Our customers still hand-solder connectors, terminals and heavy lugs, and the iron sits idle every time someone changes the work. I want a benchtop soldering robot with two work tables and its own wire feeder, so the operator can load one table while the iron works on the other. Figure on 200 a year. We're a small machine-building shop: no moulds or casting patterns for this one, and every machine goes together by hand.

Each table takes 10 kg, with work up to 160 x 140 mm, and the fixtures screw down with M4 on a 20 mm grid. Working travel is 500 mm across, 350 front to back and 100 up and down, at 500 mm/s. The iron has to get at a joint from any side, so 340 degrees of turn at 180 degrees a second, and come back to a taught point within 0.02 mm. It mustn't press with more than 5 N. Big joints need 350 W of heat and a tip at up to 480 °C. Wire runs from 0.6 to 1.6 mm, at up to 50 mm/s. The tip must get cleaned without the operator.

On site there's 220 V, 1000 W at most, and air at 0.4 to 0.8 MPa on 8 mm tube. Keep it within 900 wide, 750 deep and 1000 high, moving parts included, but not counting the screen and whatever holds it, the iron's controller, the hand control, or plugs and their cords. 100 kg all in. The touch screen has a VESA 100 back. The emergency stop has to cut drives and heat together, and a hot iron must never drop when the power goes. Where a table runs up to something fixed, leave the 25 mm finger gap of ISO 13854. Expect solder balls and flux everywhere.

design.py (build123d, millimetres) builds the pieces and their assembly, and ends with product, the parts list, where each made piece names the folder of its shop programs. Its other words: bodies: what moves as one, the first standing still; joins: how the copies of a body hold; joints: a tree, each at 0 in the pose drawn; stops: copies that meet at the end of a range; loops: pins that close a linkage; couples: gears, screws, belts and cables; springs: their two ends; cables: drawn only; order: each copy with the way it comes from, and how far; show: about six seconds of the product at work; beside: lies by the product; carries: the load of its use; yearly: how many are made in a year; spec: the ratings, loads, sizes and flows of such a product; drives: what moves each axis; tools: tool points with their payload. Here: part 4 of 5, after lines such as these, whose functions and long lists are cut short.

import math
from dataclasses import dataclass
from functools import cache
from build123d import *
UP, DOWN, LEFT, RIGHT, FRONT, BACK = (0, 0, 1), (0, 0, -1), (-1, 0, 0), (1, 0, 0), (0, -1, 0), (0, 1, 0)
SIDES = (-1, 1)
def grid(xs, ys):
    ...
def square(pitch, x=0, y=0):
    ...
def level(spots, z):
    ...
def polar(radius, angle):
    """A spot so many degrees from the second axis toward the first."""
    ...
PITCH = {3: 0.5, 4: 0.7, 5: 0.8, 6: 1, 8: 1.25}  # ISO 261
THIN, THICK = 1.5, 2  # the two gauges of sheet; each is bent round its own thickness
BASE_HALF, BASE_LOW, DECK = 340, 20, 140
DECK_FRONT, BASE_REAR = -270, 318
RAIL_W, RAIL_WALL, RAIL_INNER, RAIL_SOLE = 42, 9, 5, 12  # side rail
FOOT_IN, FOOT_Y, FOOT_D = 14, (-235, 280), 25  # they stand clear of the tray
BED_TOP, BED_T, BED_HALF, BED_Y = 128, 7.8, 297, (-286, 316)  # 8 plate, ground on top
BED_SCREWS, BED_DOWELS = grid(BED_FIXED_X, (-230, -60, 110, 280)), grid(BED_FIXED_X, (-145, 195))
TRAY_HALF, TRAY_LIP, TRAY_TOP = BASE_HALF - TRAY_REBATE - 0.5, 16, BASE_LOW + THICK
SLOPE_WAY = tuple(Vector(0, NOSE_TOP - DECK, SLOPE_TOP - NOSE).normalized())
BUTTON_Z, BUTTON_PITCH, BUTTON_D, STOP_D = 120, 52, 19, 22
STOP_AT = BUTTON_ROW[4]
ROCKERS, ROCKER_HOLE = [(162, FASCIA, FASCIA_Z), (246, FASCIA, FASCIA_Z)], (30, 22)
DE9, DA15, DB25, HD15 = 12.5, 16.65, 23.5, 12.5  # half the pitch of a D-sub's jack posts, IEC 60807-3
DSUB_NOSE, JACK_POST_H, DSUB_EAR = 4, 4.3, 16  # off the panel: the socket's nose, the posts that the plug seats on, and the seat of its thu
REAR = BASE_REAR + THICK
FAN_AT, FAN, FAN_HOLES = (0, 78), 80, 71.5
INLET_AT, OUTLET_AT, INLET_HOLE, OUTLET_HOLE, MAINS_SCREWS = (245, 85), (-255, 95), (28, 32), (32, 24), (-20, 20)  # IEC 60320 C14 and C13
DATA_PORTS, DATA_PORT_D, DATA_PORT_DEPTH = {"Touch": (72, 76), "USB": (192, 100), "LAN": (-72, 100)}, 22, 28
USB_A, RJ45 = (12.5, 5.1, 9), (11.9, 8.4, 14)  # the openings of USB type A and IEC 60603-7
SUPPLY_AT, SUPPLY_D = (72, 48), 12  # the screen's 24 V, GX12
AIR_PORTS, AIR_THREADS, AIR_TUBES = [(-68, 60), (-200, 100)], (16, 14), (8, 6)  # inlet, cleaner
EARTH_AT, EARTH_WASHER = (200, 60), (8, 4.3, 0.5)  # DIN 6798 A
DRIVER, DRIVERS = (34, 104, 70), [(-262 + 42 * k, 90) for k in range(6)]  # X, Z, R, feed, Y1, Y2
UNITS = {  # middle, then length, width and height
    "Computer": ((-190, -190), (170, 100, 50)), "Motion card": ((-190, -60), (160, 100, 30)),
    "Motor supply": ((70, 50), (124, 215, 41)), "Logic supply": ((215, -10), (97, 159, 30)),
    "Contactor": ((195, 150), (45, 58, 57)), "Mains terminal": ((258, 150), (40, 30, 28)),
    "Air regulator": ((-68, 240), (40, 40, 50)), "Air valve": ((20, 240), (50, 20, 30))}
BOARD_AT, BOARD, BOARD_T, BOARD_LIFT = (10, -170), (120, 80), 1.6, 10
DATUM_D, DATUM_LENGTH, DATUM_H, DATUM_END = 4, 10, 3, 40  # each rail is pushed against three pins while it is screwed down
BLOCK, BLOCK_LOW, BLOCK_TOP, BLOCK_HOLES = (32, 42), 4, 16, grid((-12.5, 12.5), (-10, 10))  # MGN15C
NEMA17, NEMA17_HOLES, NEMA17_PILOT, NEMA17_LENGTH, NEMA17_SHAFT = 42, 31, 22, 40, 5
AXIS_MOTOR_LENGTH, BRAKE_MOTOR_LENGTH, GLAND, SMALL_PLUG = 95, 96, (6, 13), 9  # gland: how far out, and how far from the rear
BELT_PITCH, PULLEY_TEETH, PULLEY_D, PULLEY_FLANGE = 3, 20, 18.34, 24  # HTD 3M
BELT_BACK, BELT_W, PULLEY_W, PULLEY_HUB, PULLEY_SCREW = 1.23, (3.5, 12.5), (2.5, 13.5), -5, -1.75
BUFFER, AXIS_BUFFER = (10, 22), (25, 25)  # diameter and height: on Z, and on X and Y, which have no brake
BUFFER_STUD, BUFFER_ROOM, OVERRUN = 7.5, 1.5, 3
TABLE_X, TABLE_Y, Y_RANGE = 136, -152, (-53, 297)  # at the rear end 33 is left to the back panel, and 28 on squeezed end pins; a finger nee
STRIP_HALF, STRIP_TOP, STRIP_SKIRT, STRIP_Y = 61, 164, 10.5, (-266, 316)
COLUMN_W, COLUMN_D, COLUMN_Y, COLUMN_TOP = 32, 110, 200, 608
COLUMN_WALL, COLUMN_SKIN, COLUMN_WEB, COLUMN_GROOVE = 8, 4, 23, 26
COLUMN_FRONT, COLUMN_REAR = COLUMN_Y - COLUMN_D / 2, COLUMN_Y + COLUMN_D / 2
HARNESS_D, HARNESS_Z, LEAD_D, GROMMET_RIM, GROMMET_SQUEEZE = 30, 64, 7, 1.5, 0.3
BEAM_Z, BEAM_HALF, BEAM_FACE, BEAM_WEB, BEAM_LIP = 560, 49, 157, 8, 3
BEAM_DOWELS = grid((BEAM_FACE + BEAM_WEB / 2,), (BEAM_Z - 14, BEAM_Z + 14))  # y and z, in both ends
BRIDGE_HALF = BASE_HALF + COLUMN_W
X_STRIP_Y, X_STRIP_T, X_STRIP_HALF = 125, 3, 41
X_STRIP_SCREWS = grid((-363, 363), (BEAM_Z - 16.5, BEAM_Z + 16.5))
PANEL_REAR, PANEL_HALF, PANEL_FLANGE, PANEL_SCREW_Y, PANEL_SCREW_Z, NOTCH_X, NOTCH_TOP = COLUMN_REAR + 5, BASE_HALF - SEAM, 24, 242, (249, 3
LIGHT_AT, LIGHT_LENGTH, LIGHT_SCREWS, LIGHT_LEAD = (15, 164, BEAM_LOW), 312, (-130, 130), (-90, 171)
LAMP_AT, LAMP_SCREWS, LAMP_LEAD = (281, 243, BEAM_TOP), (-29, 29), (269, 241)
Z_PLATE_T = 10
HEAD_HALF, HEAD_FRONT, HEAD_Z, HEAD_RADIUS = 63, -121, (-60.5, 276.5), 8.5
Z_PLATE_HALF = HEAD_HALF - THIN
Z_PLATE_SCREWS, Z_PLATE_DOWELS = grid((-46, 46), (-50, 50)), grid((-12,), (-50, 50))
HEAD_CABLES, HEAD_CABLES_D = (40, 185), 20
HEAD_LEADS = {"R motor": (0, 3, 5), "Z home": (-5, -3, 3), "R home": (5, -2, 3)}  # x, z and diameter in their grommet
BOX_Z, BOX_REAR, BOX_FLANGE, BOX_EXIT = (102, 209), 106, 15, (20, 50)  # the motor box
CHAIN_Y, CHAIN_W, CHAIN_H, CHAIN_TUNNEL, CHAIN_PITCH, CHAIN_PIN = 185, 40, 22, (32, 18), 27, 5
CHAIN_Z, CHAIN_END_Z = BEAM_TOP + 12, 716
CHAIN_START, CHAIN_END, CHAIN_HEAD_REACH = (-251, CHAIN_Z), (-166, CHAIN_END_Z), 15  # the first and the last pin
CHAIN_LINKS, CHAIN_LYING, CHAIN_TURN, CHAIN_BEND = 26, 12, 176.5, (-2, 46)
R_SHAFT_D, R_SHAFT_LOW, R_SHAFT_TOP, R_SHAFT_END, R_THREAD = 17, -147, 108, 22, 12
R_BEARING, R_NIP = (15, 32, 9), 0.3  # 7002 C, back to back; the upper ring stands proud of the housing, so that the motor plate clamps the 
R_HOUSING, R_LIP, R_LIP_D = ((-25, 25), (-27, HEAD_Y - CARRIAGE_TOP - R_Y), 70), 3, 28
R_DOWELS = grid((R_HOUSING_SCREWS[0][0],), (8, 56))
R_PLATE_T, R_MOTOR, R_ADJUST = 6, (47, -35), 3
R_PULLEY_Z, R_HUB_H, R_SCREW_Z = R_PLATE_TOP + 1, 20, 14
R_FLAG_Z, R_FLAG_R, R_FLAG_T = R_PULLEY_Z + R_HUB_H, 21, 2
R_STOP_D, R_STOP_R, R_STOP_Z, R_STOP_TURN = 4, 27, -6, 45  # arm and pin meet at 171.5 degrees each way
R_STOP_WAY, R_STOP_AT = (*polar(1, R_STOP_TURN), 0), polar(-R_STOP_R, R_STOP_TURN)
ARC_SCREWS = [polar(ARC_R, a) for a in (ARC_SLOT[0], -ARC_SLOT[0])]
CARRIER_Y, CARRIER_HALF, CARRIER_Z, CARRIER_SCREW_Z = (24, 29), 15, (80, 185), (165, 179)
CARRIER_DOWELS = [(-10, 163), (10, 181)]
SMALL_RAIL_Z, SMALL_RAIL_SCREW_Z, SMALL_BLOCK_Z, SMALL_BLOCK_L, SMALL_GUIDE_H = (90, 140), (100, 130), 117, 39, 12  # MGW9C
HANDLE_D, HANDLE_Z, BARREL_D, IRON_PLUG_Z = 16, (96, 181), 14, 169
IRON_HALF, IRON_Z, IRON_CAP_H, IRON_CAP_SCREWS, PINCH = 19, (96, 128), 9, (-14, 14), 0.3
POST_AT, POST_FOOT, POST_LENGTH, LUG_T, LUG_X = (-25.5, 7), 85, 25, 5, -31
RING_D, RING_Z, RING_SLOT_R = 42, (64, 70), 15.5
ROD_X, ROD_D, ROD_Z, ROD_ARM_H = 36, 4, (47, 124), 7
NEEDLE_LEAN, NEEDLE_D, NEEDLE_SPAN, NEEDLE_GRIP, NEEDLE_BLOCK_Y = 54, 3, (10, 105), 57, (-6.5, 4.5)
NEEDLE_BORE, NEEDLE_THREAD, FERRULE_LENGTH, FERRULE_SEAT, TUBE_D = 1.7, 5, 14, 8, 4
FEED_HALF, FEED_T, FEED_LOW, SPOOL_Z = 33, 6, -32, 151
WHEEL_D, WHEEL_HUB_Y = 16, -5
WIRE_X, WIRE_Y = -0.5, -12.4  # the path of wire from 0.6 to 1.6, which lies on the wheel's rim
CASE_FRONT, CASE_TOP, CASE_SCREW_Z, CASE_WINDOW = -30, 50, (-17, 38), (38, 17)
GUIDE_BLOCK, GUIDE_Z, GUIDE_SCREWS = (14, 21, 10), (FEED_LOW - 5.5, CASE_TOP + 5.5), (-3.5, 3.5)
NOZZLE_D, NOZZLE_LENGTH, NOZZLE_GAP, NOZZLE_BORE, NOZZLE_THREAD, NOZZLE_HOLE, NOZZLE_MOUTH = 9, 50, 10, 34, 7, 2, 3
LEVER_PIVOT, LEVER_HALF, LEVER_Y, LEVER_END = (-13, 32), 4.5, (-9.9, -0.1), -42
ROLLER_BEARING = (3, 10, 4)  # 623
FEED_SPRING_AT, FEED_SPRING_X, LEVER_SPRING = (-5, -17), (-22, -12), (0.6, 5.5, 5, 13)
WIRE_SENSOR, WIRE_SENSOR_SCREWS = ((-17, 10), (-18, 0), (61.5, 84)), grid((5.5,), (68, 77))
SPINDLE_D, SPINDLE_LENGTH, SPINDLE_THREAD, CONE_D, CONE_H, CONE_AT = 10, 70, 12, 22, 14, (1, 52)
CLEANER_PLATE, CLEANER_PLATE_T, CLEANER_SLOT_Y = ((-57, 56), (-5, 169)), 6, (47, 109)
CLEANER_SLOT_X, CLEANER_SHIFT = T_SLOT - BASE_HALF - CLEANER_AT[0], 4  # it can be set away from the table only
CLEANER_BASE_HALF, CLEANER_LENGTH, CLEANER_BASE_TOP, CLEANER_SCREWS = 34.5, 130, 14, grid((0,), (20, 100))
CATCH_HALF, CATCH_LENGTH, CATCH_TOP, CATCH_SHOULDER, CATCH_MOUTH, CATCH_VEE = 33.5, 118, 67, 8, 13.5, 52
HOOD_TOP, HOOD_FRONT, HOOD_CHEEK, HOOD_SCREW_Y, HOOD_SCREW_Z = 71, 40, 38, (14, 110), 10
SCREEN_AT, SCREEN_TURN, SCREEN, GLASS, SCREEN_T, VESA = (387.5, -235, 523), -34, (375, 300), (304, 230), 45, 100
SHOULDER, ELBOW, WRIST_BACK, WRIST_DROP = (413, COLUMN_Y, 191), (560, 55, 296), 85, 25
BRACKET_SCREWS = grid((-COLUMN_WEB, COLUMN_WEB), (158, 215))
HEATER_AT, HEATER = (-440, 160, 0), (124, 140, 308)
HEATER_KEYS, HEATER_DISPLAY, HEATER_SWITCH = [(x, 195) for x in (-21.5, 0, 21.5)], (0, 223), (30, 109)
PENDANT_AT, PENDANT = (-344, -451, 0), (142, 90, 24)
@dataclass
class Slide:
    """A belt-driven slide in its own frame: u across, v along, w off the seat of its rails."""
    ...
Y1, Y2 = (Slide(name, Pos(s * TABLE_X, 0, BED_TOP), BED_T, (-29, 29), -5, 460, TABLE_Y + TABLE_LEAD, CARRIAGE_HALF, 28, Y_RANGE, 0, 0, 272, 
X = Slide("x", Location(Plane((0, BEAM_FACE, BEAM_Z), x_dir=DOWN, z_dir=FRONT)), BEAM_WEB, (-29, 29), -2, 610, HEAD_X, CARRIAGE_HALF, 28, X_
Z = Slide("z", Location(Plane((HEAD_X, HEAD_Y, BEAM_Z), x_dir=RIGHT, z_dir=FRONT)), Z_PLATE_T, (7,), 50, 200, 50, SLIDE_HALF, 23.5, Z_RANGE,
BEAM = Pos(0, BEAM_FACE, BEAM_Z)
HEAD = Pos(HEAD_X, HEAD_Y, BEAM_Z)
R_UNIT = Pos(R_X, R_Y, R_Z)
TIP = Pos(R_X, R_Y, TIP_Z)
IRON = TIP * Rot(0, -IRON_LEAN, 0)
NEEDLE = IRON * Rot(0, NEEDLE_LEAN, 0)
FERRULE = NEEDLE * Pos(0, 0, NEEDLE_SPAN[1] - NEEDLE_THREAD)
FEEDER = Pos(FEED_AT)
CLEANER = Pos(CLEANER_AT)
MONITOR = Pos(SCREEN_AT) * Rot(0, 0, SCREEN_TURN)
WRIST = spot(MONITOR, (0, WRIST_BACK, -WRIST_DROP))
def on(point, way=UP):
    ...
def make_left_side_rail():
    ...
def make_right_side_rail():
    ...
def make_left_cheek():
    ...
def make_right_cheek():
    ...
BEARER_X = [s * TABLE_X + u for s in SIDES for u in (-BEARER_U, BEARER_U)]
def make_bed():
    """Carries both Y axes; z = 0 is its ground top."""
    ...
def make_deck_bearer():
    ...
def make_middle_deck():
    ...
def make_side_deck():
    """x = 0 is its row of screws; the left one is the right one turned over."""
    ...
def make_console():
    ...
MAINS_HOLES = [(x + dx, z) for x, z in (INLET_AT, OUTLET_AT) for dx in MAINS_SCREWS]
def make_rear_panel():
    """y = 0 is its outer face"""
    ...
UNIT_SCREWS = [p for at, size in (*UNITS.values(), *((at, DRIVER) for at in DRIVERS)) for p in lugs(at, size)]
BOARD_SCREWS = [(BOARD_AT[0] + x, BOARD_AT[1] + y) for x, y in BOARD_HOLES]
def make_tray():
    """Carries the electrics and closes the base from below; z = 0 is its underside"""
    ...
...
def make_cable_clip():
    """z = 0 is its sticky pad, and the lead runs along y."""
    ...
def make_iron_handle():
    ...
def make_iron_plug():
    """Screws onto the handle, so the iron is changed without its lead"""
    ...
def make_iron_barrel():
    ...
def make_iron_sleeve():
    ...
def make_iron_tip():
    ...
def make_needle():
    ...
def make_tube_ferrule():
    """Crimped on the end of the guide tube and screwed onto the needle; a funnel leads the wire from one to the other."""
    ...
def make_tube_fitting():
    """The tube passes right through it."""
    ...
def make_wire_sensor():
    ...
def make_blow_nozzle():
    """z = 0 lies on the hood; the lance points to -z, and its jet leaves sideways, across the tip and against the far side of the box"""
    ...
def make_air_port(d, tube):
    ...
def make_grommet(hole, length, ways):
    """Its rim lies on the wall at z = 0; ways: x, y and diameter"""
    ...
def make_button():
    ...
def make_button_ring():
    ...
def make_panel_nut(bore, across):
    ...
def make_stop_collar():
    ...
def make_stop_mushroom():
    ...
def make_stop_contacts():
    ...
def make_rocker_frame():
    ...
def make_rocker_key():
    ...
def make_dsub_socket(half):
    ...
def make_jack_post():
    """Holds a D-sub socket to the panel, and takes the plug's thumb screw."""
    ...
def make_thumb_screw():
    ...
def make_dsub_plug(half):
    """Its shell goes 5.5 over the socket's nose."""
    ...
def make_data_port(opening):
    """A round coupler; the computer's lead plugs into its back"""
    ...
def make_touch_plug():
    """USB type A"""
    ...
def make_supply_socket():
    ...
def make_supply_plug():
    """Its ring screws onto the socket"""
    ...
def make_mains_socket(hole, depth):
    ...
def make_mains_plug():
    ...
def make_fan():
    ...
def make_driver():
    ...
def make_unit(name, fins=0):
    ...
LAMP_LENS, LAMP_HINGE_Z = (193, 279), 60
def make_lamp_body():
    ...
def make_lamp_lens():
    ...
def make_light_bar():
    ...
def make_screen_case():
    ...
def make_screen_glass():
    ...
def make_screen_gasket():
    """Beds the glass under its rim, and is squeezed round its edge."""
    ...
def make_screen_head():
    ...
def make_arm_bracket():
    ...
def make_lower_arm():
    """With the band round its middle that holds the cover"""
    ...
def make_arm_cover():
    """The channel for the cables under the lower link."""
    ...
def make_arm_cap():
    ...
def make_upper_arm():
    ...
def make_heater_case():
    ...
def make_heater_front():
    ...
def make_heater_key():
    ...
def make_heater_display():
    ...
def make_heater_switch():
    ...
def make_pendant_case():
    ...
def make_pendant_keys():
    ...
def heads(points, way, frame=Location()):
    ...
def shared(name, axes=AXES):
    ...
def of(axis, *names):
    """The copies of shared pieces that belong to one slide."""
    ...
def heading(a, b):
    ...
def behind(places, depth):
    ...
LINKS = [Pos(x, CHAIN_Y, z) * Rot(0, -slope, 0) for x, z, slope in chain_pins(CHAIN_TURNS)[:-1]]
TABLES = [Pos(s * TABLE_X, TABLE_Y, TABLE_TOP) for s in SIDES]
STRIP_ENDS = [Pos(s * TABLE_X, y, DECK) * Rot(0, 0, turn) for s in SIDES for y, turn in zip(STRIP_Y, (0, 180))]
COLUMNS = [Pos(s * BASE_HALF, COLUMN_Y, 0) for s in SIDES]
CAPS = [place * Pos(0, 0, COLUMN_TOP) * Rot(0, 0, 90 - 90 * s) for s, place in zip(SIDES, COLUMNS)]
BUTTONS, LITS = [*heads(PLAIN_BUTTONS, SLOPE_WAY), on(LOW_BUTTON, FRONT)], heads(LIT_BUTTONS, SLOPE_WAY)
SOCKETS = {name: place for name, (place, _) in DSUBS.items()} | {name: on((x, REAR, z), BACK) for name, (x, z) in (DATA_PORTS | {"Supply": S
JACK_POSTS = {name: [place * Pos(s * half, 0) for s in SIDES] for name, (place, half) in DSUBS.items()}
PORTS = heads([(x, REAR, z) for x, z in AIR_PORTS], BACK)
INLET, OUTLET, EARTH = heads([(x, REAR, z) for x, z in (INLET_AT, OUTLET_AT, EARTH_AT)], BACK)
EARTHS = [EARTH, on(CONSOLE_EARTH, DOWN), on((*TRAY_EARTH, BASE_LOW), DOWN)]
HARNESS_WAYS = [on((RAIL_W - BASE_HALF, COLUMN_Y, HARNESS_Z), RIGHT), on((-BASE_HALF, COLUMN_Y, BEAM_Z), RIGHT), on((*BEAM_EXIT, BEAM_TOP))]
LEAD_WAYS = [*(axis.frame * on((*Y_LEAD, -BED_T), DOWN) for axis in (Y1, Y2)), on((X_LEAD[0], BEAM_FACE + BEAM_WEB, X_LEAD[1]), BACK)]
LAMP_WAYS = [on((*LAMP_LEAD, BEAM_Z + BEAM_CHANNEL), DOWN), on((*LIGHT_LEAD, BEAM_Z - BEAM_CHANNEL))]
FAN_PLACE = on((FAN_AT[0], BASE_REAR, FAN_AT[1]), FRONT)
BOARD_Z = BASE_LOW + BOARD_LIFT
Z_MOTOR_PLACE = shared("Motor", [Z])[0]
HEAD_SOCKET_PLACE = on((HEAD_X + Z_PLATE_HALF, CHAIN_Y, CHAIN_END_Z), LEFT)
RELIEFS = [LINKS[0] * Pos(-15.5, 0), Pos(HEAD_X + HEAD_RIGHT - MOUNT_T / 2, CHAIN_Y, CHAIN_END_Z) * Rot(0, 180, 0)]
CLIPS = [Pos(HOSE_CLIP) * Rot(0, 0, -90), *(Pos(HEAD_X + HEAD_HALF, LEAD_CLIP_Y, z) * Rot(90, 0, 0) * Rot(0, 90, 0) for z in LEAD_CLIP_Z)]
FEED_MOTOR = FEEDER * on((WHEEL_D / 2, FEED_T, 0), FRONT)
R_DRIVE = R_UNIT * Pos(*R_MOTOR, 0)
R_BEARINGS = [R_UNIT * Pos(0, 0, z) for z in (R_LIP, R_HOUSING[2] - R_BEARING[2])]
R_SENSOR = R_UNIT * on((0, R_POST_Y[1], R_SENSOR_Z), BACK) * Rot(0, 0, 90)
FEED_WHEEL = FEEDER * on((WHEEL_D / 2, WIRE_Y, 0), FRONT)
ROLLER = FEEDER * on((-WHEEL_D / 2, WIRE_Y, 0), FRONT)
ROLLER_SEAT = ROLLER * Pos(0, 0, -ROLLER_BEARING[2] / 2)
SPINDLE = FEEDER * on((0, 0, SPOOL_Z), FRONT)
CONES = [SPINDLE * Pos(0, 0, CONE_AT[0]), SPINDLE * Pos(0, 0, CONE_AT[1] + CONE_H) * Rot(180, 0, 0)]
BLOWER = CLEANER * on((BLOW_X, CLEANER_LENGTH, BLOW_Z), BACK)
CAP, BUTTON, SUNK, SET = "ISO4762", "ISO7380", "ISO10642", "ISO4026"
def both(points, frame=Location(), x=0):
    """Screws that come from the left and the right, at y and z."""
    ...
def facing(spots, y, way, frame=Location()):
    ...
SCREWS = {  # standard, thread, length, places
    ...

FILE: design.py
    "Feed motor screw": (CAP, 3, 6, facing(FEED_MOTOR_SCREWS, 3.2, FRONT, FEEDER)),
    "Wheel screw": (SET, 3, 4, heads([(NEMA17_SHAFT / 2 - 0.5 + 4, 0, WIRE_Y - WHEEL_HUB_Y)], RIGHT, FEED_WHEEL)),
    "Roller screw": (CAP, 3, 12, [ROLLER_SEAT * Pos(0, 0, ROLLER_BEARING[2])]),
    "Seat screw": (CAP, 3, 12, facing(SEAT_HOLES, FEED_T, BACK, FEEDER)),
    "Pressure screw": (SET, 6, 8, heads([(FEED_SPRING_X[0] - 8, *FEED_SPRING_AT)], LEFT, FEEDER)),
    "Guide screw": (CAP, 3, 10, facing(GUIDE_HOLES, FEED_T, BACK, FEEDER)),
    "Nozzle screw": (SET, 3, 4, facing(grid((WIRE_X,), GUIDE_Z), WIRE_Y - NOZZLE_D / 2 - 4, FRONT, FEEDER)),
    "Wire sensor screw": (CAP, 3, 20, facing(WIRE_SENSOR_SCREWS, WIRE_SENSOR[1][0] + 3, FRONT, FEEDER)),
    "Case screw": (BUTTON, 3, 6, both(grid((FEED_T / 2,), CASE_SCREW_Z), FEEDER, FEED_HALF + THIN)),
    "Spindle screw": (CAP, 5, 16, behind([SPINDLE], FEED_T)),
    "Spindle end screw": (CAP, 5, 10, [SPINDLE * Pos(0, 0, SPINDLE_LENGTH)]),
    "Cone screw": (SET, 4, 5, [cone * on((SPINDLE_D / 2 + 5, 0, 4), RIGHT) for cone in CONES]),
    "Cleaner screw": (BUTTON, 5, 14, heads(level(grid((CLEANER_SLOT_X,), CLEANER_SLOT_Y), CLEANER_PLATE_T), UP, CLEANER)),
    "Catch screw": (BUTTON, 3, 10, heads(level(CLEANER_SCREWS, CLEANER_BASE_TOP - 2), UP, CLEANER)),
    "Hood screw": (BUTTON, 3, 6, both(grid(HOOD_SCREW_Y, (HOOD_SCREW_Z,)), CLEANER, CLEANER_BASE_HALF + THIN)),
    "Bracket screw": (CAP, 5, 16, heads([(BRIDGE_HALF + 6, COLUMN_Y + y, z) for y, z in BRACKET_SCREWS], RIGHT)),
    "Screen screw": (BUTTON, 4, 10, facing(square(VESA), SCREEN_T + 3, BACK, MONITOR))}


def each(places, piece):
    return [place * piece for place in places]


def screws(name):
    *size, places = SCREWS[name]
    return each(places, make_screw(*size))


if __name__ == "__main__":
    assembly = Compound(children=[
        Pos(-BASE_HALF, 0, 0) * make_left_side_rail(),  # Left side rail-1
        Pos(BASE_HALF, 0, 0) * make_right_side_rail(),  # Right side rail-1
        Pos(-BASE_HALF, 0, 0) * make_left_cheek(),  # Left cheek-1
        Pos(BASE_HALF, 0, 0) * make_right_cheek(),  # Right cheek-1
        Pos(0, 0, BED_TOP) * make_bed(),  # Bed-1
        *each(heads(level(BED_DOWELS, BED_TOP), DOWN), make_dowel(6, 16)),  # Bed dowel
        *each([Pos(x, 0, BED_TOP) for x in BEARER_X], make_deck_bearer()),  # Deck bearer
        Pos(0, 0, DECK - THICK / 2) * make_middle_deck(),  # Middle deck-1
        *each([Pos(x, 0, DECK - THICK / 2) * Rot(0, turn, 0) for x, turn in ((BEARER_X[0], 180), (BEARER_X[3], 0))], make_side_deck()),  # Side deck
        Location() * make_console(),  # Console-1
        Pos(0, REAR, 0) * make_rear_panel(),  # Rear panel-1
        Pos(0, 0, BASE_LOW) * make_tray(),  # Tray-1
        *each([Pos(s * (BASE_HALF - FOOT_IN), y) for s, y in grid(SIDES, FOOT_Y)], make_foot()),  # Foot
        *each(BUTTONS, make_button()),  # Button
        *each(LITS, make_button()),  # Start button
        *each([place * Pos(0, 0, 1) for place in LITS], make_button_ring()),  # Start ring
        *each(behind(BUTTONS + LITS, THICK), make_panel_nut(BUTTON_D, 22)),  # Button nut
        on(STOP_AT, SLOPE_WAY) * make_stop_collar(),  # Stop collar-1
        on(STOP_AT, SLOPE_WAY) * make_stop_mushroom(),  # Stop mushroom-1
        on(STOP_AT, SLOPE_WAY) * make_stop_contacts(),  # Stop contacts-1
        on(ROCKERS[0], FRONT) * make_rocker_frame(),  # Feed switch-1
        on(ROCKERS[0], FRONT) * make_rocker_key(),  # Feed rocker-1
        on(ROCKERS[1], FRONT) * make_rocker_frame(),  # Mains switch-1
        on(ROCKERS[1], FRONT) * make_rocker_key(),  # Mains rocker-1
        SOCKETS["Pendant"] * make_dsub_socket(DE9),  # Socket-1
        SOCKETS["Pendant"] * make_dsub_plug(DE9),  # Plug-1
        SOCKETS["Link"] * make_dsub_socket(DA15),  # Link socket-1
        SOCKETS["Link"] * make_dsub_plug(DA15),  # Link plug-1
        SOCKETS["IO"] * make_dsub_socket(DB25),  # IO socket-1
        SOCKETS["Picture"] * make_dsub_socket(HD15),  # Picture socket-1
        SOCKETS["Picture"] * make_dsub_plug(HD15),  # Picture plug-1
        *each([place for posts in JACK_POSTS.values() for place in posts], make_jack_post()),  # Socket screw
        *each([place for name in ("Pendant", "Link", "Picture") for place in JACK_POSTS[name]], make_thumb_screw()),  # Thumb screw
        *each([SOCKETS["Touch"], SOCKETS["USB"]], make_data_port(USB_A)),  # USB port
        SOCKETS["LAN"] * make_data_port(RJ45),  # LAN port-1
        *each(behind([SOCKETS[name] for name in DATA_PORTS], THICK), make_panel_nut(DATA_PORT_D, 25)),  # Port nut
        SOCKETS["Touch"] * make_touch_plug(),  # Touch plug-1
        SOCKETS["Supply"] * make_supply_socket(),  # Supply socket-1
        behind([SOCKETS["Supply"]], THICK)[0] * make_panel_nut(SUPPLY_D, 15),  # Supply nut-1
        SOCKETS["Supply"] * make_supply_plug(),  # Supply plug-1
        OUTLET * make_mains_plug(),  # Heater plug-1
        INLET * make_mains_socket(INLET_HOLE, 50),  # Mains inlet-1
        OUTLET * make_mains_socket(OUTLET_HOLE, 24),  # Heater outlet-1
        *each(facing(MAINS_HOLES, BASE_REAR, FRONT), make_nut(3)),  # Mains nut
        *each(behind(EARTHS, THICK), make_earth_washer()),  # Earth washer
        *each(behind(EARTHS, THICK + EARTH_WASHER[2]), make_nut(4)),  # Earth nut
        HARNESS_WAYS[0] * make_grommet(HARNESS_D, RAIL_W + COLUMN_WALL, [(0, 0, HARNESS_D - 2)]),  # Base grommet-1
        *each(HARNESS_WAYS[1:], make_grommet(HARNESS_D, COLUMN_WALL, [(0, 0, HARNESS_D - 2)])),  # Harness grommet
        *each(LEAD_WAYS, make_grommet(LEAD_D, BEAM_WEB, [(0, 0, 4.5)])),  # Lead grommet
        *each(LAMP_WAYS, make_grommet(LEAD_D, 2 * BEAM_WEB, [(0, 0, 4.5)])),  # Lamp grommet
        HEAD * on((HEAD_CABLES[0], 0, HEAD_CABLES[1]), FRONT) * make_grommet(HEAD_CABLES_D, Z_PLATE_T, HEAD_LEADS.values()),  # Head grommet-1
        HEAD * on((*BOX_EXIT, BOX_Z[0]), DOWN) * make_grommet(HEAD_CABLES_D, 3, [(0, 0, HEAD_CABLES_D - 3)]),  # Box grommet-1
        FAN_PLACE * make_fan(),  # Fan-1
        *each(heads(level(square(FAN_HOLES), 25), UP, FAN_PLACE), make_nut(4)),  # Fan nut
        PORTS[0] * make_air_port(AIR_THREADS[0], AIR_TUBES[0]),  # Air inlet-1
        PORTS[1] * make_air_port(AIR_THREADS[1], AIR_TUBES[1]),  # Air outlet-1
        behind(PORTS, THICK)[0] * make_panel_nut(AIR_THREADS[0], 19),  # Air inlet nut-1
        behind(PORTS, THICK)[1] * make_panel_nut(AIR_THREADS[1], 17),  # Air outlet nut-1
        *each(heads(level(UNIT_SCREWS, BASE_LOW), DOWN), make_clinch_nut()),  # Clinch nut
        *each([Pos(*at, TRAY_TOP) for at in DRIVERS], make_driver()),  # Driver
        Pos(*UNITS["Computer"][0], TRAY_TOP) * make_unit("Computer", 16),  # Computer-1
        Pos(*UNITS["Motion card"][0], TRAY_TOP) * make_unit("Motion card"),  # Motion card-1
        Pos(*UNITS["Motor supply"][0], TRAY_TOP) * make_unit("Motor supply", 10),  # Motor supply-1
        Pos(*UNITS["Logic supply"][0], TRAY_TOP) * make_unit("Logic supply", 8),  # Logic supply-1
        Pos(*UNITS["Contactor"][0], TRAY_TOP) * make_unit("Contactor"),  # Contactor-1
        Pos(*UNITS["Mains terminal"][0], TRAY_TOP) * make_unit("Mains terminal"),  # Mains terminal-1
        Pos(*UNITS["Air regulator"][0], TRAY_TOP) * make_unit("Air regulator"),  # Air regulator-1
        Pos(*UNITS["Air valve"][0], TRAY_TOP) * make_unit("Air valve"),  # Air valve-1
        *each([Pos(*at, BASE_LOW) for at in BOARD_SCREWS], make_standoff()),  # Standoff
        Pos(*BOARD_AT, BOARD_Z) * make_io_board(),  # IO board-1

        *each(shared("Rail", (Y1, Y2)), make_rail(Y1.rail_length)),  # Y rail
        *each(shared("Rail", [X]), make_rail(X.rail_length)),  # X rail
        *each(shared("Rail", [Z]), make_rail(Z.rail_length)),  # Z rail
        *each(shared("Datum pin"), make_dowel(DATUM_D, DATUM_LENGTH)),  # Datum pin
        *each(shared("Block"), make_block()),  # Block
        *each(shared("Motor", (Y1, Y2, X)), make_axis_motor(AXIS_MOTOR_LENGTH)),  # Axis motor
        *each(shared("Motor", (Y1, Y2, X)), make_axis_rotor()),  # Axis rotor
        Z_MOTOR_PLACE * make_axis_motor(BRAKE_MOTOR_LENGTH),  # Z motor-1
        *each(shared("Motor", [Z]), make_axis_rotor()),  # Z rotor
        *each(shared("Pulley"), make_pulley()),  # Pulley
        *each(shared("Idler"), make_idler()),  # Idler
        *each(shared("Idler core"), make_idler_core()),  # Idler core
        *each(shared("Idler washer"), make_idler_washer()),  # Idler washer
        *each(shared("Idler nut"), make_idler_nut()),  # Idler nut
        *each(shared("Belt", (Y1, Y2)), make_belt(Y1.motor_v - Y1.idler_v)),  # Y belt
        *each(shared("Belt", [X]), make_belt(X.motor_v - X.idler_v)),  # X belt
        *each(shared("Belt", [Z]), make_belt(Z.motor_v - Z.idler_v)),  # Z belt
        *each(shared("Belt holder"), make_belt_holder()),  # Belt holder
        *each(shared("Belt grip"), make_belt_grip()),  # Belt grip
        *each(shared("Buffer"), make_buffer(*BUFFER)),  # Buffer
        *each(shared("Axis buffer"), make_buffer(*AXIS_BUFFER)),  # Axis buffer
        *each([*shared("Home sensor"), R_SENSOR], make_home_sensor()),  # Home sensor
        *each(shared("Home flag"), make_home_flag()),  # Home flag

        *each([Y1.rider(), Y2.rider()], make_saddle()),  # Saddle
        *each(TABLES, make_table()),  # Table
        *each(STRIP_ENDS, make_end_block()),  # End block
        *each(STRIP_ENDS, make_end_plate()),  # End plate
        *each([Pos(s * TABLE_X, 0, STRIP_TOP) for s in SIDES], make_y_strip()),  # Y strip

        COLUMNS[0] * make_left_column(),  # Left column-1
        COLUMNS[1] * make_right_column(),  # Right column-1
        *each(CAPS, make_column_cap()),  # Column cap
        *each(both([(COLUMN_Y + y, z) for y, z in COLUMN_DOWELS], x=BASE_HALF - 8), make_dowel(6, 16)),  # Column dowel
        *each(both(BEAM_DOWELS, x=BASE_HALF - 8), make_dowel(4, 16)),  # Beam dowel
        BEAM * make_beam(),  # Beam-1
        Pos(0, COLUMN_REAR, BEAM_Z) * make_beam_cover(),  # Beam cover-1
        *each([Pos(x, COLUMN_FRONT, BEAM_Z) * Rot(0, 180 * (x < 0), 0) for x, _ in X_STRIP_SCREWS[::2]], make_strip_spacer()),  # Strip spacer
        Pos(0, X_STRIP_Y, BEAM_Z) * make_x_strip(),  # X strip-1
        Pos(0, PANEL_REAR, DECK) * make_back_panel(),  # Back panel-1
        Pos(LIGHT_AT) * make_light_bar(),  # Light bar-1
        Pos(LAMP_AT) * make_lamp_body(),  # Lamp body-1
        Pos(LAMP_AT) * make_lamp_lens(),  # Lamp lens-1
        LINKS[0] * make_chain_foot(),  # Chain foot-1
        *each(LINKS[::2], make_chain_link(True)),  # Inner link
        *each(LINKS[1::2], make_chain_link(False)),  # Outer link

        Pos(CHAIN_END[0], CHAIN_Y, CHAIN_END_Z) * Rot(0, 180, 0) * make_chain_head(),  # Chain head-1
        *each(RELIEFS, make_strain_relief()),  # Strain relief
        HEAD_SOCKET_PLACE * make_head_socket(),  # Head socket-1
        HEAD_SOCKET_PLACE * make_head_plug(),  # Head plug-1
        *each(CLIPS, make_cable_clip()),  # Cable clip

        X.rider() * make_x_carriage(),  # X carriage-1
        *each(facing(Z_PLATE_DOWELS, Z_PLATE_T + 8, FRONT, HEAD), make_dowel(4, 16)),  # Head dowel
        HEAD * make_z_plate(),  # Z plate-1
        HEAD * make_head_cover(),  # Head cover-1
        HEAD * Pos(0, 0, HEAD_Z[1]) * make_head_lid(),  # Head lid-1
        HEAD * Pos(0, 0, HEAD_Z[0] - THIN) * make_head_floor(),  # Head floor-1
        HEAD * make_motor_box(),  # Motor box-1
        HEAD * Pos(Z_PLATE_HALF, 0, 0) * make_side_mount(),  # Side mount-1
        HEAD * make_feeder_arm(),  # Feeder arm-1
        Z.rider() * make_z_slide(),  # Z slide-1

        R_UNIT * make_r_housing(),  # R housing-1
        *each(facing(R_DOWELS, R_HOUSING[1][1] + 6, FRONT, R_UNIT), make_dowel(4, 12)),  # Housing dowel
        *each(R_BEARINGS, make_outer_ring(*R_BEARING)),  # R outer ring
        *each(R_BEARINGS, make_inner_ring(*R_BEARING)),  # R inner ring
        R_BEARINGS[0] * Pos(0, 0, R_BEARING[2]) * make_outer_spacer(),  # Outer spacer-1
        R_BEARINGS[0] * Pos(0, 0, R_BEARING[2]) * make_inner_spacer(),  # Inner spacer-1
        R_UNIT * Pos(0, 0, R_HOUSING[2]) * make_pulley_collar(),  # Pulley collar-1
        R_UNIT * make_r_shaft(),  # R shaft-1
        R_UNIT * on((*polar(-7, R_STOP_TURN), R_STOP_Z), R_STOP_WAY) * make_dowel(R_STOP_D, 36),  # R stop arm-1
        R_UNIT * on((*R_STOP_AT, 11), DOWN) * make_dowel(R_STOP_D, 20),  # R stop pin-1
        R_UNIT * Pos(0, 0, R_HOUSING[2]) * make_r_motor_plate(),  # R motor plate-1
        R_DRIVE * Pos(0, 0, R_HOUSING[2]) * make_small_motor(),  # R motor-1
        R_DRIVE * Pos(0, 0, R_HOUSING[2]) * make_small_rotor(),  # R rotor-1
        R_DRIVE * Pos(0, 0, R_PULLEY_Z) * make_r_pinion(),  # R pinion-1
        R_UNIT * Pos(0, 0, R_PULLEY_Z) * make_r_pulley(),  # R pulley-1
        R_UNIT * heading((0, 0, R_PULLEY_Z), R_MOTOR) * make_r_belt(),  # R belt-1
        R_UNIT * Pos(0, 0, R_FLAG_Z) * make_r_flag(),  # R flag-1
        R_UNIT * Pos(0, 0, R_FLAG_Z + R_FLAG_T) * make_nut(R_THREAD),  # R nut-1
        R_UNIT * make_r_sensor_post(),  # R sensor post-1

        TIP * make_shaft_clamp(),  # Shaft clamp-1
        TIP * make_arc_plate(),  # Arc plate-1
        *each(facing(ARC_SCREWS, CARRIER_Y[0], BACK, TIP), make_washer(4)),  # Arc washer
        *each(facing(ARC_SCREWS, CARRIER_Y[0] + WASHERS[4][2], BACK, TIP), make_nut(4)),  # Arc nut
        IRON * make_iron_carrier(),  # Iron carrier-1
        *each(facing(CARRIER_DOWELS, CARRIER_Y[1] - 0.5, FRONT, IRON), make_dowel(3, 10)),  # Carrier dowel
        IRON * on((0, CARRIER_Y[0], SMALL_RAIL_MID), FRONT) * make_iron_rail(),  # Iron rail-1
        IRON * on((0, CARRIER_Y[0], SMALL_BLOCK_Z), FRONT) * make_iron_block(),  # Iron block-1
        IRON * Pos(*POST_AT, POST_FOOT) * make_shoulder_screw(POST_LENGTH),  # Spring post-1
        IRON * Pos(*POST_AT, POST_FOOT) * make_stop_sleeve(),  # Stop sleeve-1
        IRON * Pos(*POST_AT, IRON_Z[0] + LUG_T) * make_iron_spring(),  # Iron spring-1
        IRON * make_iron_holder(),  # Iron holder-1
        IRON * make_iron_cap(),  # Iron cap-1
        IRON * make_iron_handle(),  # Iron handle-1
        IRON * make_iron_plug(),  # Iron plug-1
        IRON * make_iron_barrel(),  # Iron barrel-1
        IRON * make_iron_sleeve(),  # Iron sleeve-1
        IRON * make_iron_tip(),  # Iron tip-1
        IRON * Pos(0, 0, RING_Z[0]) * make_needle_ring(),  # Needle ring-1
        IRON * Pos(0, 0, RING_Z[1]) * make_rod_arm(),  # Rod arm-1
        IRON * Pos(ROD_X, 0, ROD_Z[0]) * make_needle_rod(),  # Needle rod-1
        IRON * make_needle_block(),  # Needle block-1
        NEEDLE * make_needle(),  # Needle-1
        FERRULE * make_tube_ferrule(),  # Tube ferrule-1

        FEEDER * make_feeder_plate(),  # Feeder plate-1
        FEEDER * make_feeder_case(),  # Feeder case-1
        FEED_MOTOR * Rot(0, 0, 180) * make_small_motor(),  # Feed motor-1
        FEED_MOTOR * make_small_rotor(),  # Feed rotor-1
        FEED_WHEEL * make_feed_wheel(),  # Feed wheel-1
        FEEDER * make_pressure_lever(),  # Pressure lever-1
        FEEDER * on((LEVER_PIVOT[0], 0, LEVER_PIVOT[1]), FRONT) * make_shoulder_screw(10),  # Lever pivot-1
        ROLLER * make_pressure_roller(),  # Pressure roller-1
        ROLLER_SEAT * make_outer_ring(*ROLLER_BEARING),  # Roller outer ring-1
        ROLLER_SEAT * make_inner_ring(*ROLLER_BEARING),  # Roller inner ring-1
        ROLLER_SEAT * Pos(0, 0, -WASHERS[3][2]) * make_washer(3),  # Roller washer-1
        FEEDER * make_spring_seat(),  # Spring seat-1
        FEEDER * on((FEED_SPRING_X[0], *FEED_SPRING_AT), RIGHT) * make_lever_spring(),  # Lever spring-1
        *each([FEEDER * Pos(0, 0, z) for z in GUIDE_Z], make_guide_block()),  # Guide block
        *each([FEEDER * on((WIRE_X, WIRE_Y, s * NOZZLE_GAP), (0, 0, s)) for s in SIDES], make_wire_nozzle()),  # Wire nozzle
        FEEDER * on((WIRE_X, WIRE_Y, -NOZZLE_GAP - NOZZLE_LENGTH), DOWN) * make_tube_fitting(),  # Tube fitting-1
        FEEDER * make_wire_sensor(),  # Wire sensor-1
        SPINDLE * make_spool_spindle(),  # Spool spindle-1
        *each(CONES, make_spool_cone()),  # Spool cone

        CLEANER * make_cleaner_plate(),  # Cleaner plate-1
        *each([CLEANER * Pos(CLEANER_SLOT_X, y, -THICK) for y in CLEANER_SLOT_Y], make_t_nut()),  # Slot nut
        CLEANER * make_cleaner_base(),  # Cleaner base-1
        CLEANER * make_cleaner_hood(),  # Cleaner hood-1
        CLEANER * make_catch_tray(),  # Catch tray-1
        *each([CLEANER * Pos(0, CATCH_LENGTH / 2, 0) * Rot(0, 0, turn) for turn in (0, 180)], make_catch_side()),  # Catch side
        BLOWER * make_blow_nozzle(),  # Blow nozzle-1
        behind([BLOWER], THIN)[0] * make_nut(8),  # Blow nut-1

        Pos(BRIDGE_HALF, COLUMN_Y, 0) * make_arm_bracket(),  # Arm bracket-1
        heading(SHOULDER, ELBOW) * make_lower_arm(),  # Lower arm-1
        heading(SHOULDER, ELBOW) * make_arm_cover(),  # Arm cover-1
        Pos(SHOULDER) * make_arm_cap(),  # Arm cap-1
        heading(ELBOW, WRIST) * make_upper_arm(),  # Upper arm-1
        MONITOR * make_screen_head(),  # Screen head-1
        MONITOR * make_screen_case(),  # Screen case-1
        MONITOR * make_screen_gasket(),  # Screen gasket-1
        MONITOR * make_screen_glass(),  # Screen glass-1
        Pos(HEATER_AT) * make_heater_case(),  # Heater case-1
        Pos(HEATER_AT) * make_heater_front(),  # Heater front-1
        *each(facing(HEATER_KEYS, 0, FRONT, Pos(HEATER_AT)), make_heater_key()),  # Heater key
        *each(facing([HEATER_DISPLAY], 0, FRONT, Pos(HEATER_AT)), make_heater_display()),  # Heater display
        *each(facing([HEATER_SWITCH], 0, FRONT, Pos(HEATER_AT)), make_heater_switch()),  # Heater switch
        Pos(PENDANT_AT) * make_pendant_case(),  # Pendant case-1
        Pos(PENDANT_AT) * Pos(0, 0, PENDANT[2]) * make_pendant_keys(),  # Pendant keys-1

        *screws("Rail screw"),  # Rail screw
        *screws("Block screw"),  # Block screw
        *screws("Motor screw"),  # Motor screw
        *screws("Pulley screw"),  # Pulley screw
        *screws("Idler bolt"),  # Idler bolt
        *screws("Z idler bolt"),  # Z idler bolt
        *screws("Tension screw"),  # Tension screw
        *screws("Grip screw"),  # Grip screw
        *screws("Holder screw"),  # Holder screw
        *screws("Sensor screw"),  # Sensor screw
        *screws("Flag screw"),  # Flag screw
        *screws("Bed screw"),  # Bed screw
        *screws("Cheek screw"),  # Cheek screw
        *screws("Deck screw"),  # Deck screw
        *screws("Console screw"),  # Console screw
        *screws("Console foot screw"),  # Console foot screw
        *screws("Rear screw"),  # Rear screw
        *screws("Tray screw"),  # Tray screw
        *screws("Unit screw"),  # Unit screw
        *screws("Board screw"),  # Board screw
        *screws("Mains screw"),  # Mains screw
        *screws("Fan screw"),  # Fan screw
        *screws("Earth stud"),  # Earth stud
        *screws("Bed earth screw"),  # Bed earth screw
        *screws("End block screw"),  # End block screw
        *screws("Strip screw"),  # Strip screw
        *screws("End plate screw"),  # End plate screw
        *screws("Table screw"),  # Table screw
        *screws("Column bolt"),  # Column bolt
        *screws("Beam bolt"),  # Beam bolt
        *screws("Cap screw"),  # Cap screw
        *screws("X strip screw"),  # X strip screw
        *screws("Beam cover screw"),  # Beam cover screw
        *screws("Panel screw"),  # Panel screw
        *screws("Light screw"),  # Light screw
        *screws("Lamp screw"),  # Lamp screw
        *screws("Lamp hinge screw"),  # Lamp hinge screw
        *screws("Head socket screw"),  # Head socket screw
        *screws("Chain foot screw"),  # Chain foot screw
        *screws("Chain head screw"),  # Chain head screw
        *screws("Z plate screw"),  # Z plate screw
        *screws("Cover screw"),  # Cover screw
        *screws("Lid screw"),  # Lid screw
        *screws("Box screw"),  # Box screw
        *screws("Mount screw"),  # Mount screw
        *screws("Arm screw"),  # Arm screw
        *screws("Housing screw"),  # Housing screw
        *screws("R cap screw"),  # R cap screw
        *screws("Post screw"),  # Post screw
        *screws("R motor screw"),  # R motor screw
        *screws("R pulley screw"),  # R pulley screw
        *screws("R pinion screw"),  # R pinion screw
        *screws("Clamp screw"),  # Clamp screw
        *screws("Arc screw"),  # Arc screw
        *screws("Carrier screw"),  # Carrier screw
        *screws("Iron rail screw"),  # Iron rail screw
        *screws("Iron holder screw"),  # Iron holder screw
        *screws("Iron cap screw"),  # Iron cap screw
        *screws("Ring screw"),  # Ring screw
        *screws("Swing screw"),  # Swing screw
        *screws("Rod screw"),  # Rod screw
        *screws("Needle screw"),  # Needle screw
        *screws("Feeder screw"),  # Feeder screw
        *screws("Feed motor screw"),  # Feed motor screw
        *screws("Wheel screw"),  # Wheel screw
        *screws("Roller screw"),  # Roller screw
        *screws("Seat screw"),  # Seat screw
        *screws("Pressure screw"),  # Pressure screw
        *screws("Guide screw"),  # Guide screw
        *screws("Nozzle screw"),  # Nozzle screw
        *screws("Wire sensor screw"),  # Wire sensor screw
        *screws("Case screw"),  # Case screw
        *screws("Spindle screw"),  # Spindle screw
        *screws("Spindle end screw"),  # Spindle end screw
        *screws("Cone screw"),  # Cone screw
        *screws("Cleaner screw"),  # Cleaner screw
        *screws("Catch screw"),  # Catch screw
        *screws("Hood screw"),  # Hood screw
        *screws("Bracket screw"),  # Bracket screw
        *screws("Screen screw"),  # Screen screw
    ])


# ---------------------------------------------------------------- Product

ALU, PROFILE, SHEET, STAINLESS = "aluminium 6061-T6", "aluminium 6063-T6", "steel DC01", "stainless steel 304"
GREY, SILVER, BLACK = "#cfd0cc paint", "aluminium", "#17181a plastic"

MADE = {
    **dict.fromkeys(("Left side rail", "Right side rail", "Left column", "Right column", "Beam"), (PROFILE, GREY)),
    **dict.fromkeys(("Left cheek", "Right cheek", "Strip spacer", "Side mount", "Feeder arm", "Feeder plate"), (ALU, GREY)),
    **dict.fromkeys(("Console", "Rear panel", "Y strip", "End plate", "Column cap", "Beam cover", "Motor box", "Feeder case"), (SHEET, GREY)),
    **dict.fromkeys(("Middle deck", "Side deck", "Back panel"), ("aluminium 5052-H32", GREY)),
    **dict.fromkeys(("Cleaner hood", "Catch tray", "Catch side"), (SHEET, "#e6e2e6 paint")),
    **dict.fromkeys(("Deck bearer", "Belt holder", "Saddle", "Table", "End block", "X carriage", "Z plate", "Z slide", "R housing", "R motor plate", "R sensor post", "Shaft clamp", "Arc plate",
                     "Iron carrier", "Iron holder", "Iron cap", "Needle ring", "Rod arm", "Needle block", "Pressure lever", "Spring seat", "Guide block", "Spool cone", "Cleaner plate", "Cleaner base"), (ALU, SILVER)),
    **dict.fromkeys(("Head cover", "Head lid", "Head floor", "Home flag", "R flag", "Needle rod"), (STAINLESS, "stainless steel")),
    **dict.fromkeys(("R shaft", "Outer spacer", "Inner spacer", "Pulley collar", "Wire nozzle", "Spool spindle", "Pressure roller"), ("stainless steel 303", "stainless steel")),
    **dict.fromkeys(("Iron spring", "Lever spring"), ("spring steel", "steel")),
    "Bed": ("mild steel S235", "blackened steel"), "Tray": ("galvanised steel DX51D", "zinc steel"), "X strip": ("aluminium 5052-H32", "#c3c5cb paint"),
    "Feed wheel": ("case-hardening steel 16MnCr5", "steel"), "IO board": ("FR4", "green plastic"), "Belt grip": (ALU, SILVER), "Idler nut": ("steel C45", "blackened steel")}


def thread(male, d, pitch, start, end):
    return {"male": male, "d": d, "pitch": pitch, "from": list(start), "to": list(end)}


def taps(spots, z, m, depth):
    return [thread(False, m, PITCH[m], (x, y, z), (x, y, z - depth)) for x, y in spots]


def bought(name, finish, grams=None, material=None, threads=None):
    extra = {"grams": grams, "material": material, "threads": threads}
    return {"bought": name, "finish": finish, **{key: value for key, value in extra.items() if value}}


def stud(d, pitch, start, end, male=True):
    return [thread(male, d, pitch, (0, 0, start), (0, 0, end))]


GUIDE, SMALL_GUIDE = "linear guide MGN15C", "linear guide MGW9C"
AXIS_MOTOR, Z_MOTOR = "closed-loop stepper motor NEMA 23, 2 N m, 4 A, 1000-line encoder", "stepper motor NEMA 23, 1.2 N m, 3 A, with 24 V power-off brake of 1 N m"
SMALL_MOTOR, IDLER = "stepper motor NEMA 17, 0.45 N m, 1.5 A", "idler pulley HTD 3M, 20 teeth, with two ball bearings"
IRON_UNIT, STOP_UNIT = "high-frequency soldering iron 350 W with thermocouple", "emergency stop button 22 mm, 2 NC, 24 V 3 A"
LIT_UNIT, ARM_UNIT, SCREEN_UNIT = "push button 19 mm, 24 V, lit green ring", "monitor arm VESA 100", "touch screen 15 inch, 24 V 20 W"
FEED_SWITCH, MAINS_SWITCH = "rocker switch KCD4, green, 24 V", "mains rocker switch KCD4, red, 2-pole, 250 V 16 A"
HEATER_UNIT, PENDANT_UNIT = "high-frequency heater controller 220 V, 350 W output, with over-temperature cut-out and fuse", "jog pendant with membrane keys, RS232"
LAMP_UNIT = "signal lamp 24 V 2 W on a folding foot"

BOUGHT = {
    **{f"{axis} rail": bought(GUIDE, "steel", material="steel") for axis in "YXZ"},
    "Block": bought(GUIDE, "steel", 59, "steel", taps(BLOCK_HOLES, BLOCK_TOP, 3, 4)),
    "Iron rail": bought(SMALL_GUIDE, "steel", material="steel"),
    "Iron block": bought(SMALL_GUIDE, "steel", 40, "steel", taps(SMALL_HOLES, SMALL_GUIDE_H, 3, 3)),
    "Axis motor": bought(AXIS_MOTOR, "black paint", 900, "steel"), "Axis rotor": bought(AXIS_MOTOR, "steel", 300, "steel"),
    "Z motor": bought(Z_MOTOR, "black paint", 850, "steel"), "Z rotor": bought(Z_MOTOR, "steel", 250, "steel"),
    **dict.fromkeys(("R motor", "Feed motor"), bought(SMALL_MOTOR, "black paint", 210, "steel", taps(square(NEMA17_HOLES), 0, 3, 4.5))),
    **dict.fromkeys(("R rotor", "Feed rotor"), bought(SMALL_MOTOR, "steel", 75, "steel")),
    "Pulley": bought("timing pulley HTD 3M, 20 teeth, bore 8", SILVER, material="aluminium", threads=[thread(False, 4, PITCH[4], (8, 0, PULLEY_SCREW), (4, 0, PULLEY_SCREW))]),
    "R pulley": bought("timing pulley 2GT, 60 teeth, bore 15", SILVER, material="aluminium", threads=[thread(False, 4, PITCH[4], (12, 0, R_SCREW_Z), (7.5, 0, R_SCREW_Z))]),
    "R pinion": bought("timing pulley 2GT, 20 teeth, bore 5", SILVER, material="aluminium", threads=[thread(False, 3, PITCH[3], (8, 0, 12.5), (2.5, 0, 12.5))]),
    "Idler": bought(IDLER, SILVER, material="aluminium"), "Idler core": bought(IDLER, "steel", material="steel"),
    **{f"{name} belt": bought(f"timing belt HTD 3M x 9, {2 * (axis.motor_v - axis.idler_v) + BELT_PITCH * PULLEY_TEETH:g} long", "black rubber", material="rubber") for name, axis in (("Y", Y1), ("X", X), ("Z", Z))},
    "R belt": bought("timing belt 2GT x 6, 200 long", "black rubber", material="rubber"),
    "Buffer": bought("stop pin 10 x 22, hardened steel in a polyurethane jacket, M6", BLACK, 9, "steel", stud(6, PITCH[6], 0, -BUFFER_STUD)),
    "Axis buffer": bought("stop pin 25 x 25, hardened steel core 10 and foot, in a polyurethane jacket of 90 Shore A, M6", BLACK, 37, "steel", stud(6, PITCH[6], 0, -BUFFER_STUD)),
    "Foot": bought("rubber machine foot 25 x 20, M8 stud", "black rubber", material="rubber", threads=stud(8, PITCH[8], BASE_LOW, BASE_LOW + 12)),
    **{f"{name} grommet": bought(f"cable grommet {size}", "black rubber", material="rubber") for name, size in (
        ("Base", f"{HARNESS_D} x {RAIL_W + COLUMN_WALL}"), ("Harness", f"{HARNESS_D} x {COLUMN_WALL}"), ("Lead", f"{LEAD_D} x {BEAM_WEB}"),
        ("Lamp", f"{LEAD_D} x {2 * BEAM_WEB}"), ("Head", f"{HEAD_CABLES_D} x {Z_PLATE_T}, three ways, slit"), ("Box", f"{HEAD_CABLES_D} x 3"))},
    "Strain relief": bought("slit strain relief insert for drag chain 18 x 32", "black rubber", material="rubber"),
    "Cable clip": bought("self-adhesive cable clip for 6 mm", "white plastic", material="PA6"),
    "Head socket": bought("keyed panel socket, 26 ways, 5 A", BLACK, material="PA6"), "Head plug": bought("keyed plug with latch, 26 ways, 5 A", BLACK, material="PA6"),
    "Home sensor": bought("slot photo sensor 24 V NPN", BLACK, 3),
    **dict.fromkeys(("Chain foot", "Inner link", "Outer link", "Chain head"), bought("drag chain 18 x 32, R35, with end brackets", BLACK, material="PA6")),
    **dict.fromkeys(("R outer ring", "R inner ring"), bought("angular contact ball bearing 7002 C, 15 x 32 x 9, sealed, of a pair matched back to back with light preload", "steel", material="steel")),
    **dict.fromkeys(("Roller outer ring", "Roller inner ring"), {"bought": "BEARING 623"}),
    "Idler washer": bought("large washer ISO 7093 M5, 300 HV", "zinc steel", material="steel"), "Arc washer": {"bought": "ISO7089 M4"}, "Roller washer": {"bought": "ISO7089 M3"},
    "Arc nut": {"bought": "ISO4032 M4"}, "Earth nut": {"bought": "ISO4032 M4"},
    "Earth washer": bought("toothed lock washer DIN 6798 A M4", "zinc steel", material="steel"),
    "Fan nut": {"bought": "ISO4032 M4"}, "Mains nut": {"bought": "ISO4032 M3"}, "Clinch nut": {"bought": "CLINCH M4"},
    "R nut": {"bought": f"ISO4035 M{R_THREAD}x1"}, "Blow nut": {"bought": "ISO4035 M8"},
    "Column dowel": {"bought": "ISO2338 6x16"}, "Beam dowel": {"bought": "ISO2338 4x16"}, "Head dowel": {"bought": "ISO2338 4x16"}, "Bed dowel": {"bought": "ISO2338 6x16"},
    "Datum pin": {"bought": f"ISO2338 {DATUM_D}x{DATUM_LENGTH}"}, "Housing dowel": {"bought": "ISO2338 4x12"}, "Carrier dowel": {"bought": "ISO2338 3x10"},
    "R stop arm": bought("hardened dowel ISO 8734, 4 x 36", "steel", material="steel"), "R stop pin": bought("hardened dowel ISO 8734, 4 x 20", "steel", material="steel"),
    "Standoff": {"bought": f"STANDOFF M3x{BOARD_LIFT}"},
    "Spring post": bought(f"shoulder screw 4 x {POST_LENGTH}, M3", "steel", material="steel", threads=stud(3, PITCH[3], 0, -5)),
    "Lever pivot": bought("shoulder screw 4 x 10, M3", "steel", material="steel", threads=stud(3, PITCH[3], 0, -5)),
    "Stop sleeve": bought("spacer sleeve 7 x 4.2 x 11", BLACK, material="PA6"),
    "Slot nut": bought("T-slot nut, slot 8, M5", "zinc steel", material="steel", threads=stud(5, PITCH[5], 0, -5, False)),
    "Iron plug": bought("screw-locking plug M12 of the iron's lead", BLACK, material="bakelite", threads=stud(12, 1, IRON_PLUG_Z, IRON_PLUG_Z + 7, False)),
    "Iron handle": bought(IRON_UNIT, BLACK, 45, "bakelite", stud(12, 1, IRON_PLUG_Z, IRON_PLUG_Z + 6)), "Iron barrel": bought(IRON_UNIT, "stainless steel", 35, "stainless steel"),
    "Iron sleeve": bought(IRON_UNIT, "stainless steel", 25, "stainless steel"), "Iron tip": bought(IRON_UNIT, "blackened steel", material="copper"),
    "Needle": bought("solder wire needle, 3 mm shank with M3 end", "stainless steel", material="stainless steel", threads=stud(3, PITCH[3], NEEDLE_SPAN[1] - NEEDLE_THREAD, NEEDLE_SPAN[1])),
    "Tube ferrule": bought("ferrule M3 of a solder wire guide tube, 4 mm", "stainless steel", material="stainless steel", threads=stud(3, PITCH[3], 0, NEEDLE_THREAD, False)),
    "Tube fitting": bought("push-through fitting M6 for 4 mm tube", "brass", material="brass", threads=stud(6, PITCH[6], 0, -6)),
    "Wire sensor": bought("solder wire runout and jam sensor 24 V", GREY, 15),
    "Blow nozzle": bought("blow-off lance M8 with side jet, for 6 mm tube", "blackened steel", material="steel", threads=stud(8, PITCH[8], 0, -8)),
    **{name: bought(f"bulkhead push-in fitting M{d} for {tube} mm tube", "chrome", material="brass", threads=stud(d, 1, 0, -20)) for name, d, tube in zip(("Air inlet", "Air outlet"), AIR_THREADS, AIR_TUBES)},
    **{f"{name} nut": bought(f"bulkhead nut M{d} x 1", "chrome", material="brass", threads=stud(d, 1, 0, 3, False)) for name, d in zip(("Air inlet", "Air outlet"), AIR_THREADS)},
    "Button": bought("push button 19 mm, 24 V", "stainless steel", 18, threads=stud(BUTTON_D, 1, 0, -22)),
    "Start button": bought(LIT_UNIT, "stainless steel", 18, threads=stud(BUTTON_D, 1, 0, -22)), "Start ring": bought(LIT_UNIT, "#19e6b4 plastic"),
    "Button nut": bought("panel nut M19 x 1", "chrome", material="brass", threads=stud(BUTTON_D, 1, 0, 3, False)),
    "Stop collar": bought(STOP_UNIT, "#f0a814 plastic", threads=stud(STOP_D, 1.5, 0, -12)), "Stop mushroom": bought(STOP_UNIT, "#c8182e plastic"),
    "Stop contacts": bought(STOP_UNIT, BLACK, threads=stud(STOP_D, 1.5, -THICK, -12, False)),
    "Feed switch": bought(FEED_SWITCH, BLACK, material="PA6"), "Feed rocker": bought(FEED_SWITCH, "#2fc84a plastic"),
    "Mains switch": bought(MAINS_SWITCH, BLACK, material="PA6"), "Mains rocker": bought(MAINS_SWITCH, "#d01824 plastic"),
    **{name: bought(f"D-sub socket {size}", "zinc steel", grams, threads=taps(grid((-half, half), (0,)), -THICK, 3, 4)) for name, size, half, grams in (
        ("Socket", "DE-9", DE9, 8), ("Link socket", "DA-15", DA15, 10), ("IO socket", "DB-25", DB25, 14), ("Picture socket", "HD-15, VGA", HD15, 8))},
    "Socket screw": bought("D-sub jack post M3", "chrome", material="brass", threads=stud(3, PITCH[3], 0, -6) + stud(3, PITCH[3], JACK_POST_H, 0.5, False)),
    "Thumb screw": bought("D-sub thumb screw M3", "#d9cbb8 plastic", 2, "steel", stud(3, PITCH[3], JACK_POST_H + 2, JACK_POST_H - 3)),
    "Link plug": bought("D-sub plug DA-15", "#d9cbb8 plastic", 25), "Picture plug": bought("D-sub plug HD-15, VGA", BLACK, 20),
    **{f"{name} port": bought(f"panel coupler M22, {kind}", BLACK, 15, threads=stud(DATA_PORT_D, 1, 0, -14)) for name, kind in (("USB", "USB type A"), ("LAN", "RJ45"))},
    "Port nut": bought("panel nut M22 x 1", BLACK, material="PA6", threads=stud(DATA_PORT_D, 1, 0, 3, False)), "Touch plug": bought("USB plug, type A", BLACK, 8),
    "Supply socket": bought("keyed socket GX12, 2 ways, 5 A", "chrome", 8, threads=stud(SUPPLY_D, 1, 0, -12) + stud(SUPPLY_D, 1, 2, 7)),
    "Supply nut": bought("panel nut M12 x 1", "chrome", material="brass", threads=stud(SUPPLY_D, 1, 0, 3, False)),
    "Supply plug": bought("keyed plug GX12, 2 ways, 5 A", "chrome", 12, threads=stud(SUPPLY_D, 1, 2.5, 7, False)),
    "Plug": bought("D-sub plug DE-9", "#d9cbb8 plastic", 20), "Heater plug": bought("IEC C14 plug 250 V 10 A", BLACK, 25),
    "Mains inlet": bought("IEC C14 inlet 250 V 10 A with filter and fuse", BLACK, 75), "Heater outlet": bought("IEC C13 outlet 250 V 10 A", BLACK, 20),
    "Fan": bought("fan 80 x 25, 24 V 2 W", BLACK, 75),
    "Driver": bought("stepper driver 48 V 5.6 A with encoder and enable inputs and ready contact", BLACK, 280),
    "Computer": bought("fanless industrial PC 24 V 25 W", "#3a3d42 paint", 1100), "Motion card": bought("six-axis motion controller 24 V 6 W", "#3a3d42 paint", 450),
    "Motor supply": bought("power supply 220 V to 48 V 8.3 A, 400 W", SILVER, 1300), "Logic supply": bought("power supply 220 V to 24 V 6.5 A, 150 W", SILVER, 480),
    "Contactor": bought("contactor 250 V 12 A, coil 24 V, with holding and mirror contacts", "#d8d8d2 plastic", 220), "Mains terminal": bought("terminal block 250 V 16 A, L N PE", "#9a9da0 plastic", 45),
    "Air regulator": bought("air regulator for 0.8 MPa, set to 0.3 and locked", SILVER, 160), "Air valve": bought("solenoid air valve 24 V 3 W", SILVER, 75),
    "Light bar": bought("LED light bar 24 V 5 W", "#ffffff plastic", 105),
    "Lamp body": bought(LAMP_UNIT, "#e4dcd8 plastic", 140, threads=[thread(False, 5, PITCH[5], (0, 0, LAMP_HINGE_Z), (0, 9, LAMP_HINGE_Z))]), "Lamp lens": bought(LAMP_UNIT, "#ffd35a plastic", 60),
    "Arm bracket": bought(ARM_UNIT, "#d2d0d0 paint", 220, "aluminium"), "Lower arm": bought(ARM_UNIT, "#a8a9ad paint", 550, "aluminium"),
    "Arm cover": bought(ARM_UNIT, BLACK, material="ABS"), "Arm cap": bought(ARM_UNIT, BLACK, material="ABS"),
    "Upper arm": bought(ARM_UNIT, "#a8a9ad paint", 900, "aluminium"), "Screen head": bought(ARM_UNIT, "black paint", 350, "steel"),
    "Screen case": bought(SCREEN_UNIT, "#0e1018 paint", 3800, threads=[thread(False, 4, PITCH[4], (x, SCREEN_T, z), (x, SCREEN_T - 9, z)) for x, z in square(VESA)]),
    "Screen glass": bought(SCREEN_UNIT, "#1598f0 plastic", material="glass"), "Screen gasket": bought(SCREEN_UNIT, "black rubber", material="rubber"),
    "Heater case": bought(HEATER_UNIT, "#c4c0c2 paint", 3600), "Heater front": bought(HEATER_UNIT, "#0c0e10 paint"), "Heater key": bought(HEATER_UNIT, "#0c9a4e plastic"),
    "Heater display": bought(HEATER_UNIT, "#4a1214 plastic"), "Heater switch": bought(HEATER_UNIT, "#b01824 plastic"),
    "Pendant case": bought(PENDANT_UNIT, "#ddd3cc plastic", 190), "Pendant keys": bought(PENDANT_UNIT, "#1b1d24 plastic"),

    **{name: {"bought": f"{standard} M{m}x{length}", **({"finish": "stainless steel"} if standard == BUTTON else {})} for name, (standard, m, length, _) in SCREWS.items()}}


def one(*names):
    return [f"{name}-1" for name in names]


def several(name, count, first=1):
    return [f"{name}-{k}" for k in range(first, first + count)]


def every(*names):
    return [copy for name in names for copy in several(name, len(SCREWS[name][3]))]


@dataclass
class Parts:
    """The copies that are a slide's own."""

    axis: Slide
    base: str
    body: str
    carriage: str
    rails: list
    motor: list
    belt: str
    bolt: str
    rated: int
    peak: int


# A pulley gives 105 N for each N m; rated is what the motors keep at 500 rpm
SLIDES = [Parts(Y1, "frame", "table 1", "Saddle-1", several("Y rail", 2), ["Axis motor-1", "Axis rotor-1"], "Y belt-1", "Idler bolt-1", 125, 205),
          Parts(Y2, "frame", "table 2", "Saddle-2", several("Y rail", 2, 3), ["Axis motor-2", "Axis rotor-2"], "Y belt-2", "Idler bolt-2", 125, 205),
          Parts(X, "frame", "head", "X carriage-1", several("X rail", 2), ["Axis motor-3", "Axis rotor-3"], "X belt-1", "Idler bolt-3", 125, 205),
          Parts(Z, "head", "z slide", "Z slide-1", one("Z rail"), one("Z motor", "Z rotor"), "Z belt-1", "Z idler bolt-1", 80, 125)]


def riding(p):
    return [p.carriage, *of(p.axis, "Block", "Block screw", "Belt holder", "Belt grip", "Grip screw", "Holder screw", "Home flag", "Flag screw")]


LINK_COPIES = [f"{('Inner', 'Outer')[k % 2]} link-{k // 2 + 1}" for k in range(CHAIN_LINKS)]
LINK_BODIES = ["frame" if k < CHAIN_LYING else f"link {k + 1}" for k in range(CHAIN_LINKS)]  # the first links never leave the beam
ROLLING = range(CHAIN_LYING, CHAIN_LINKS)
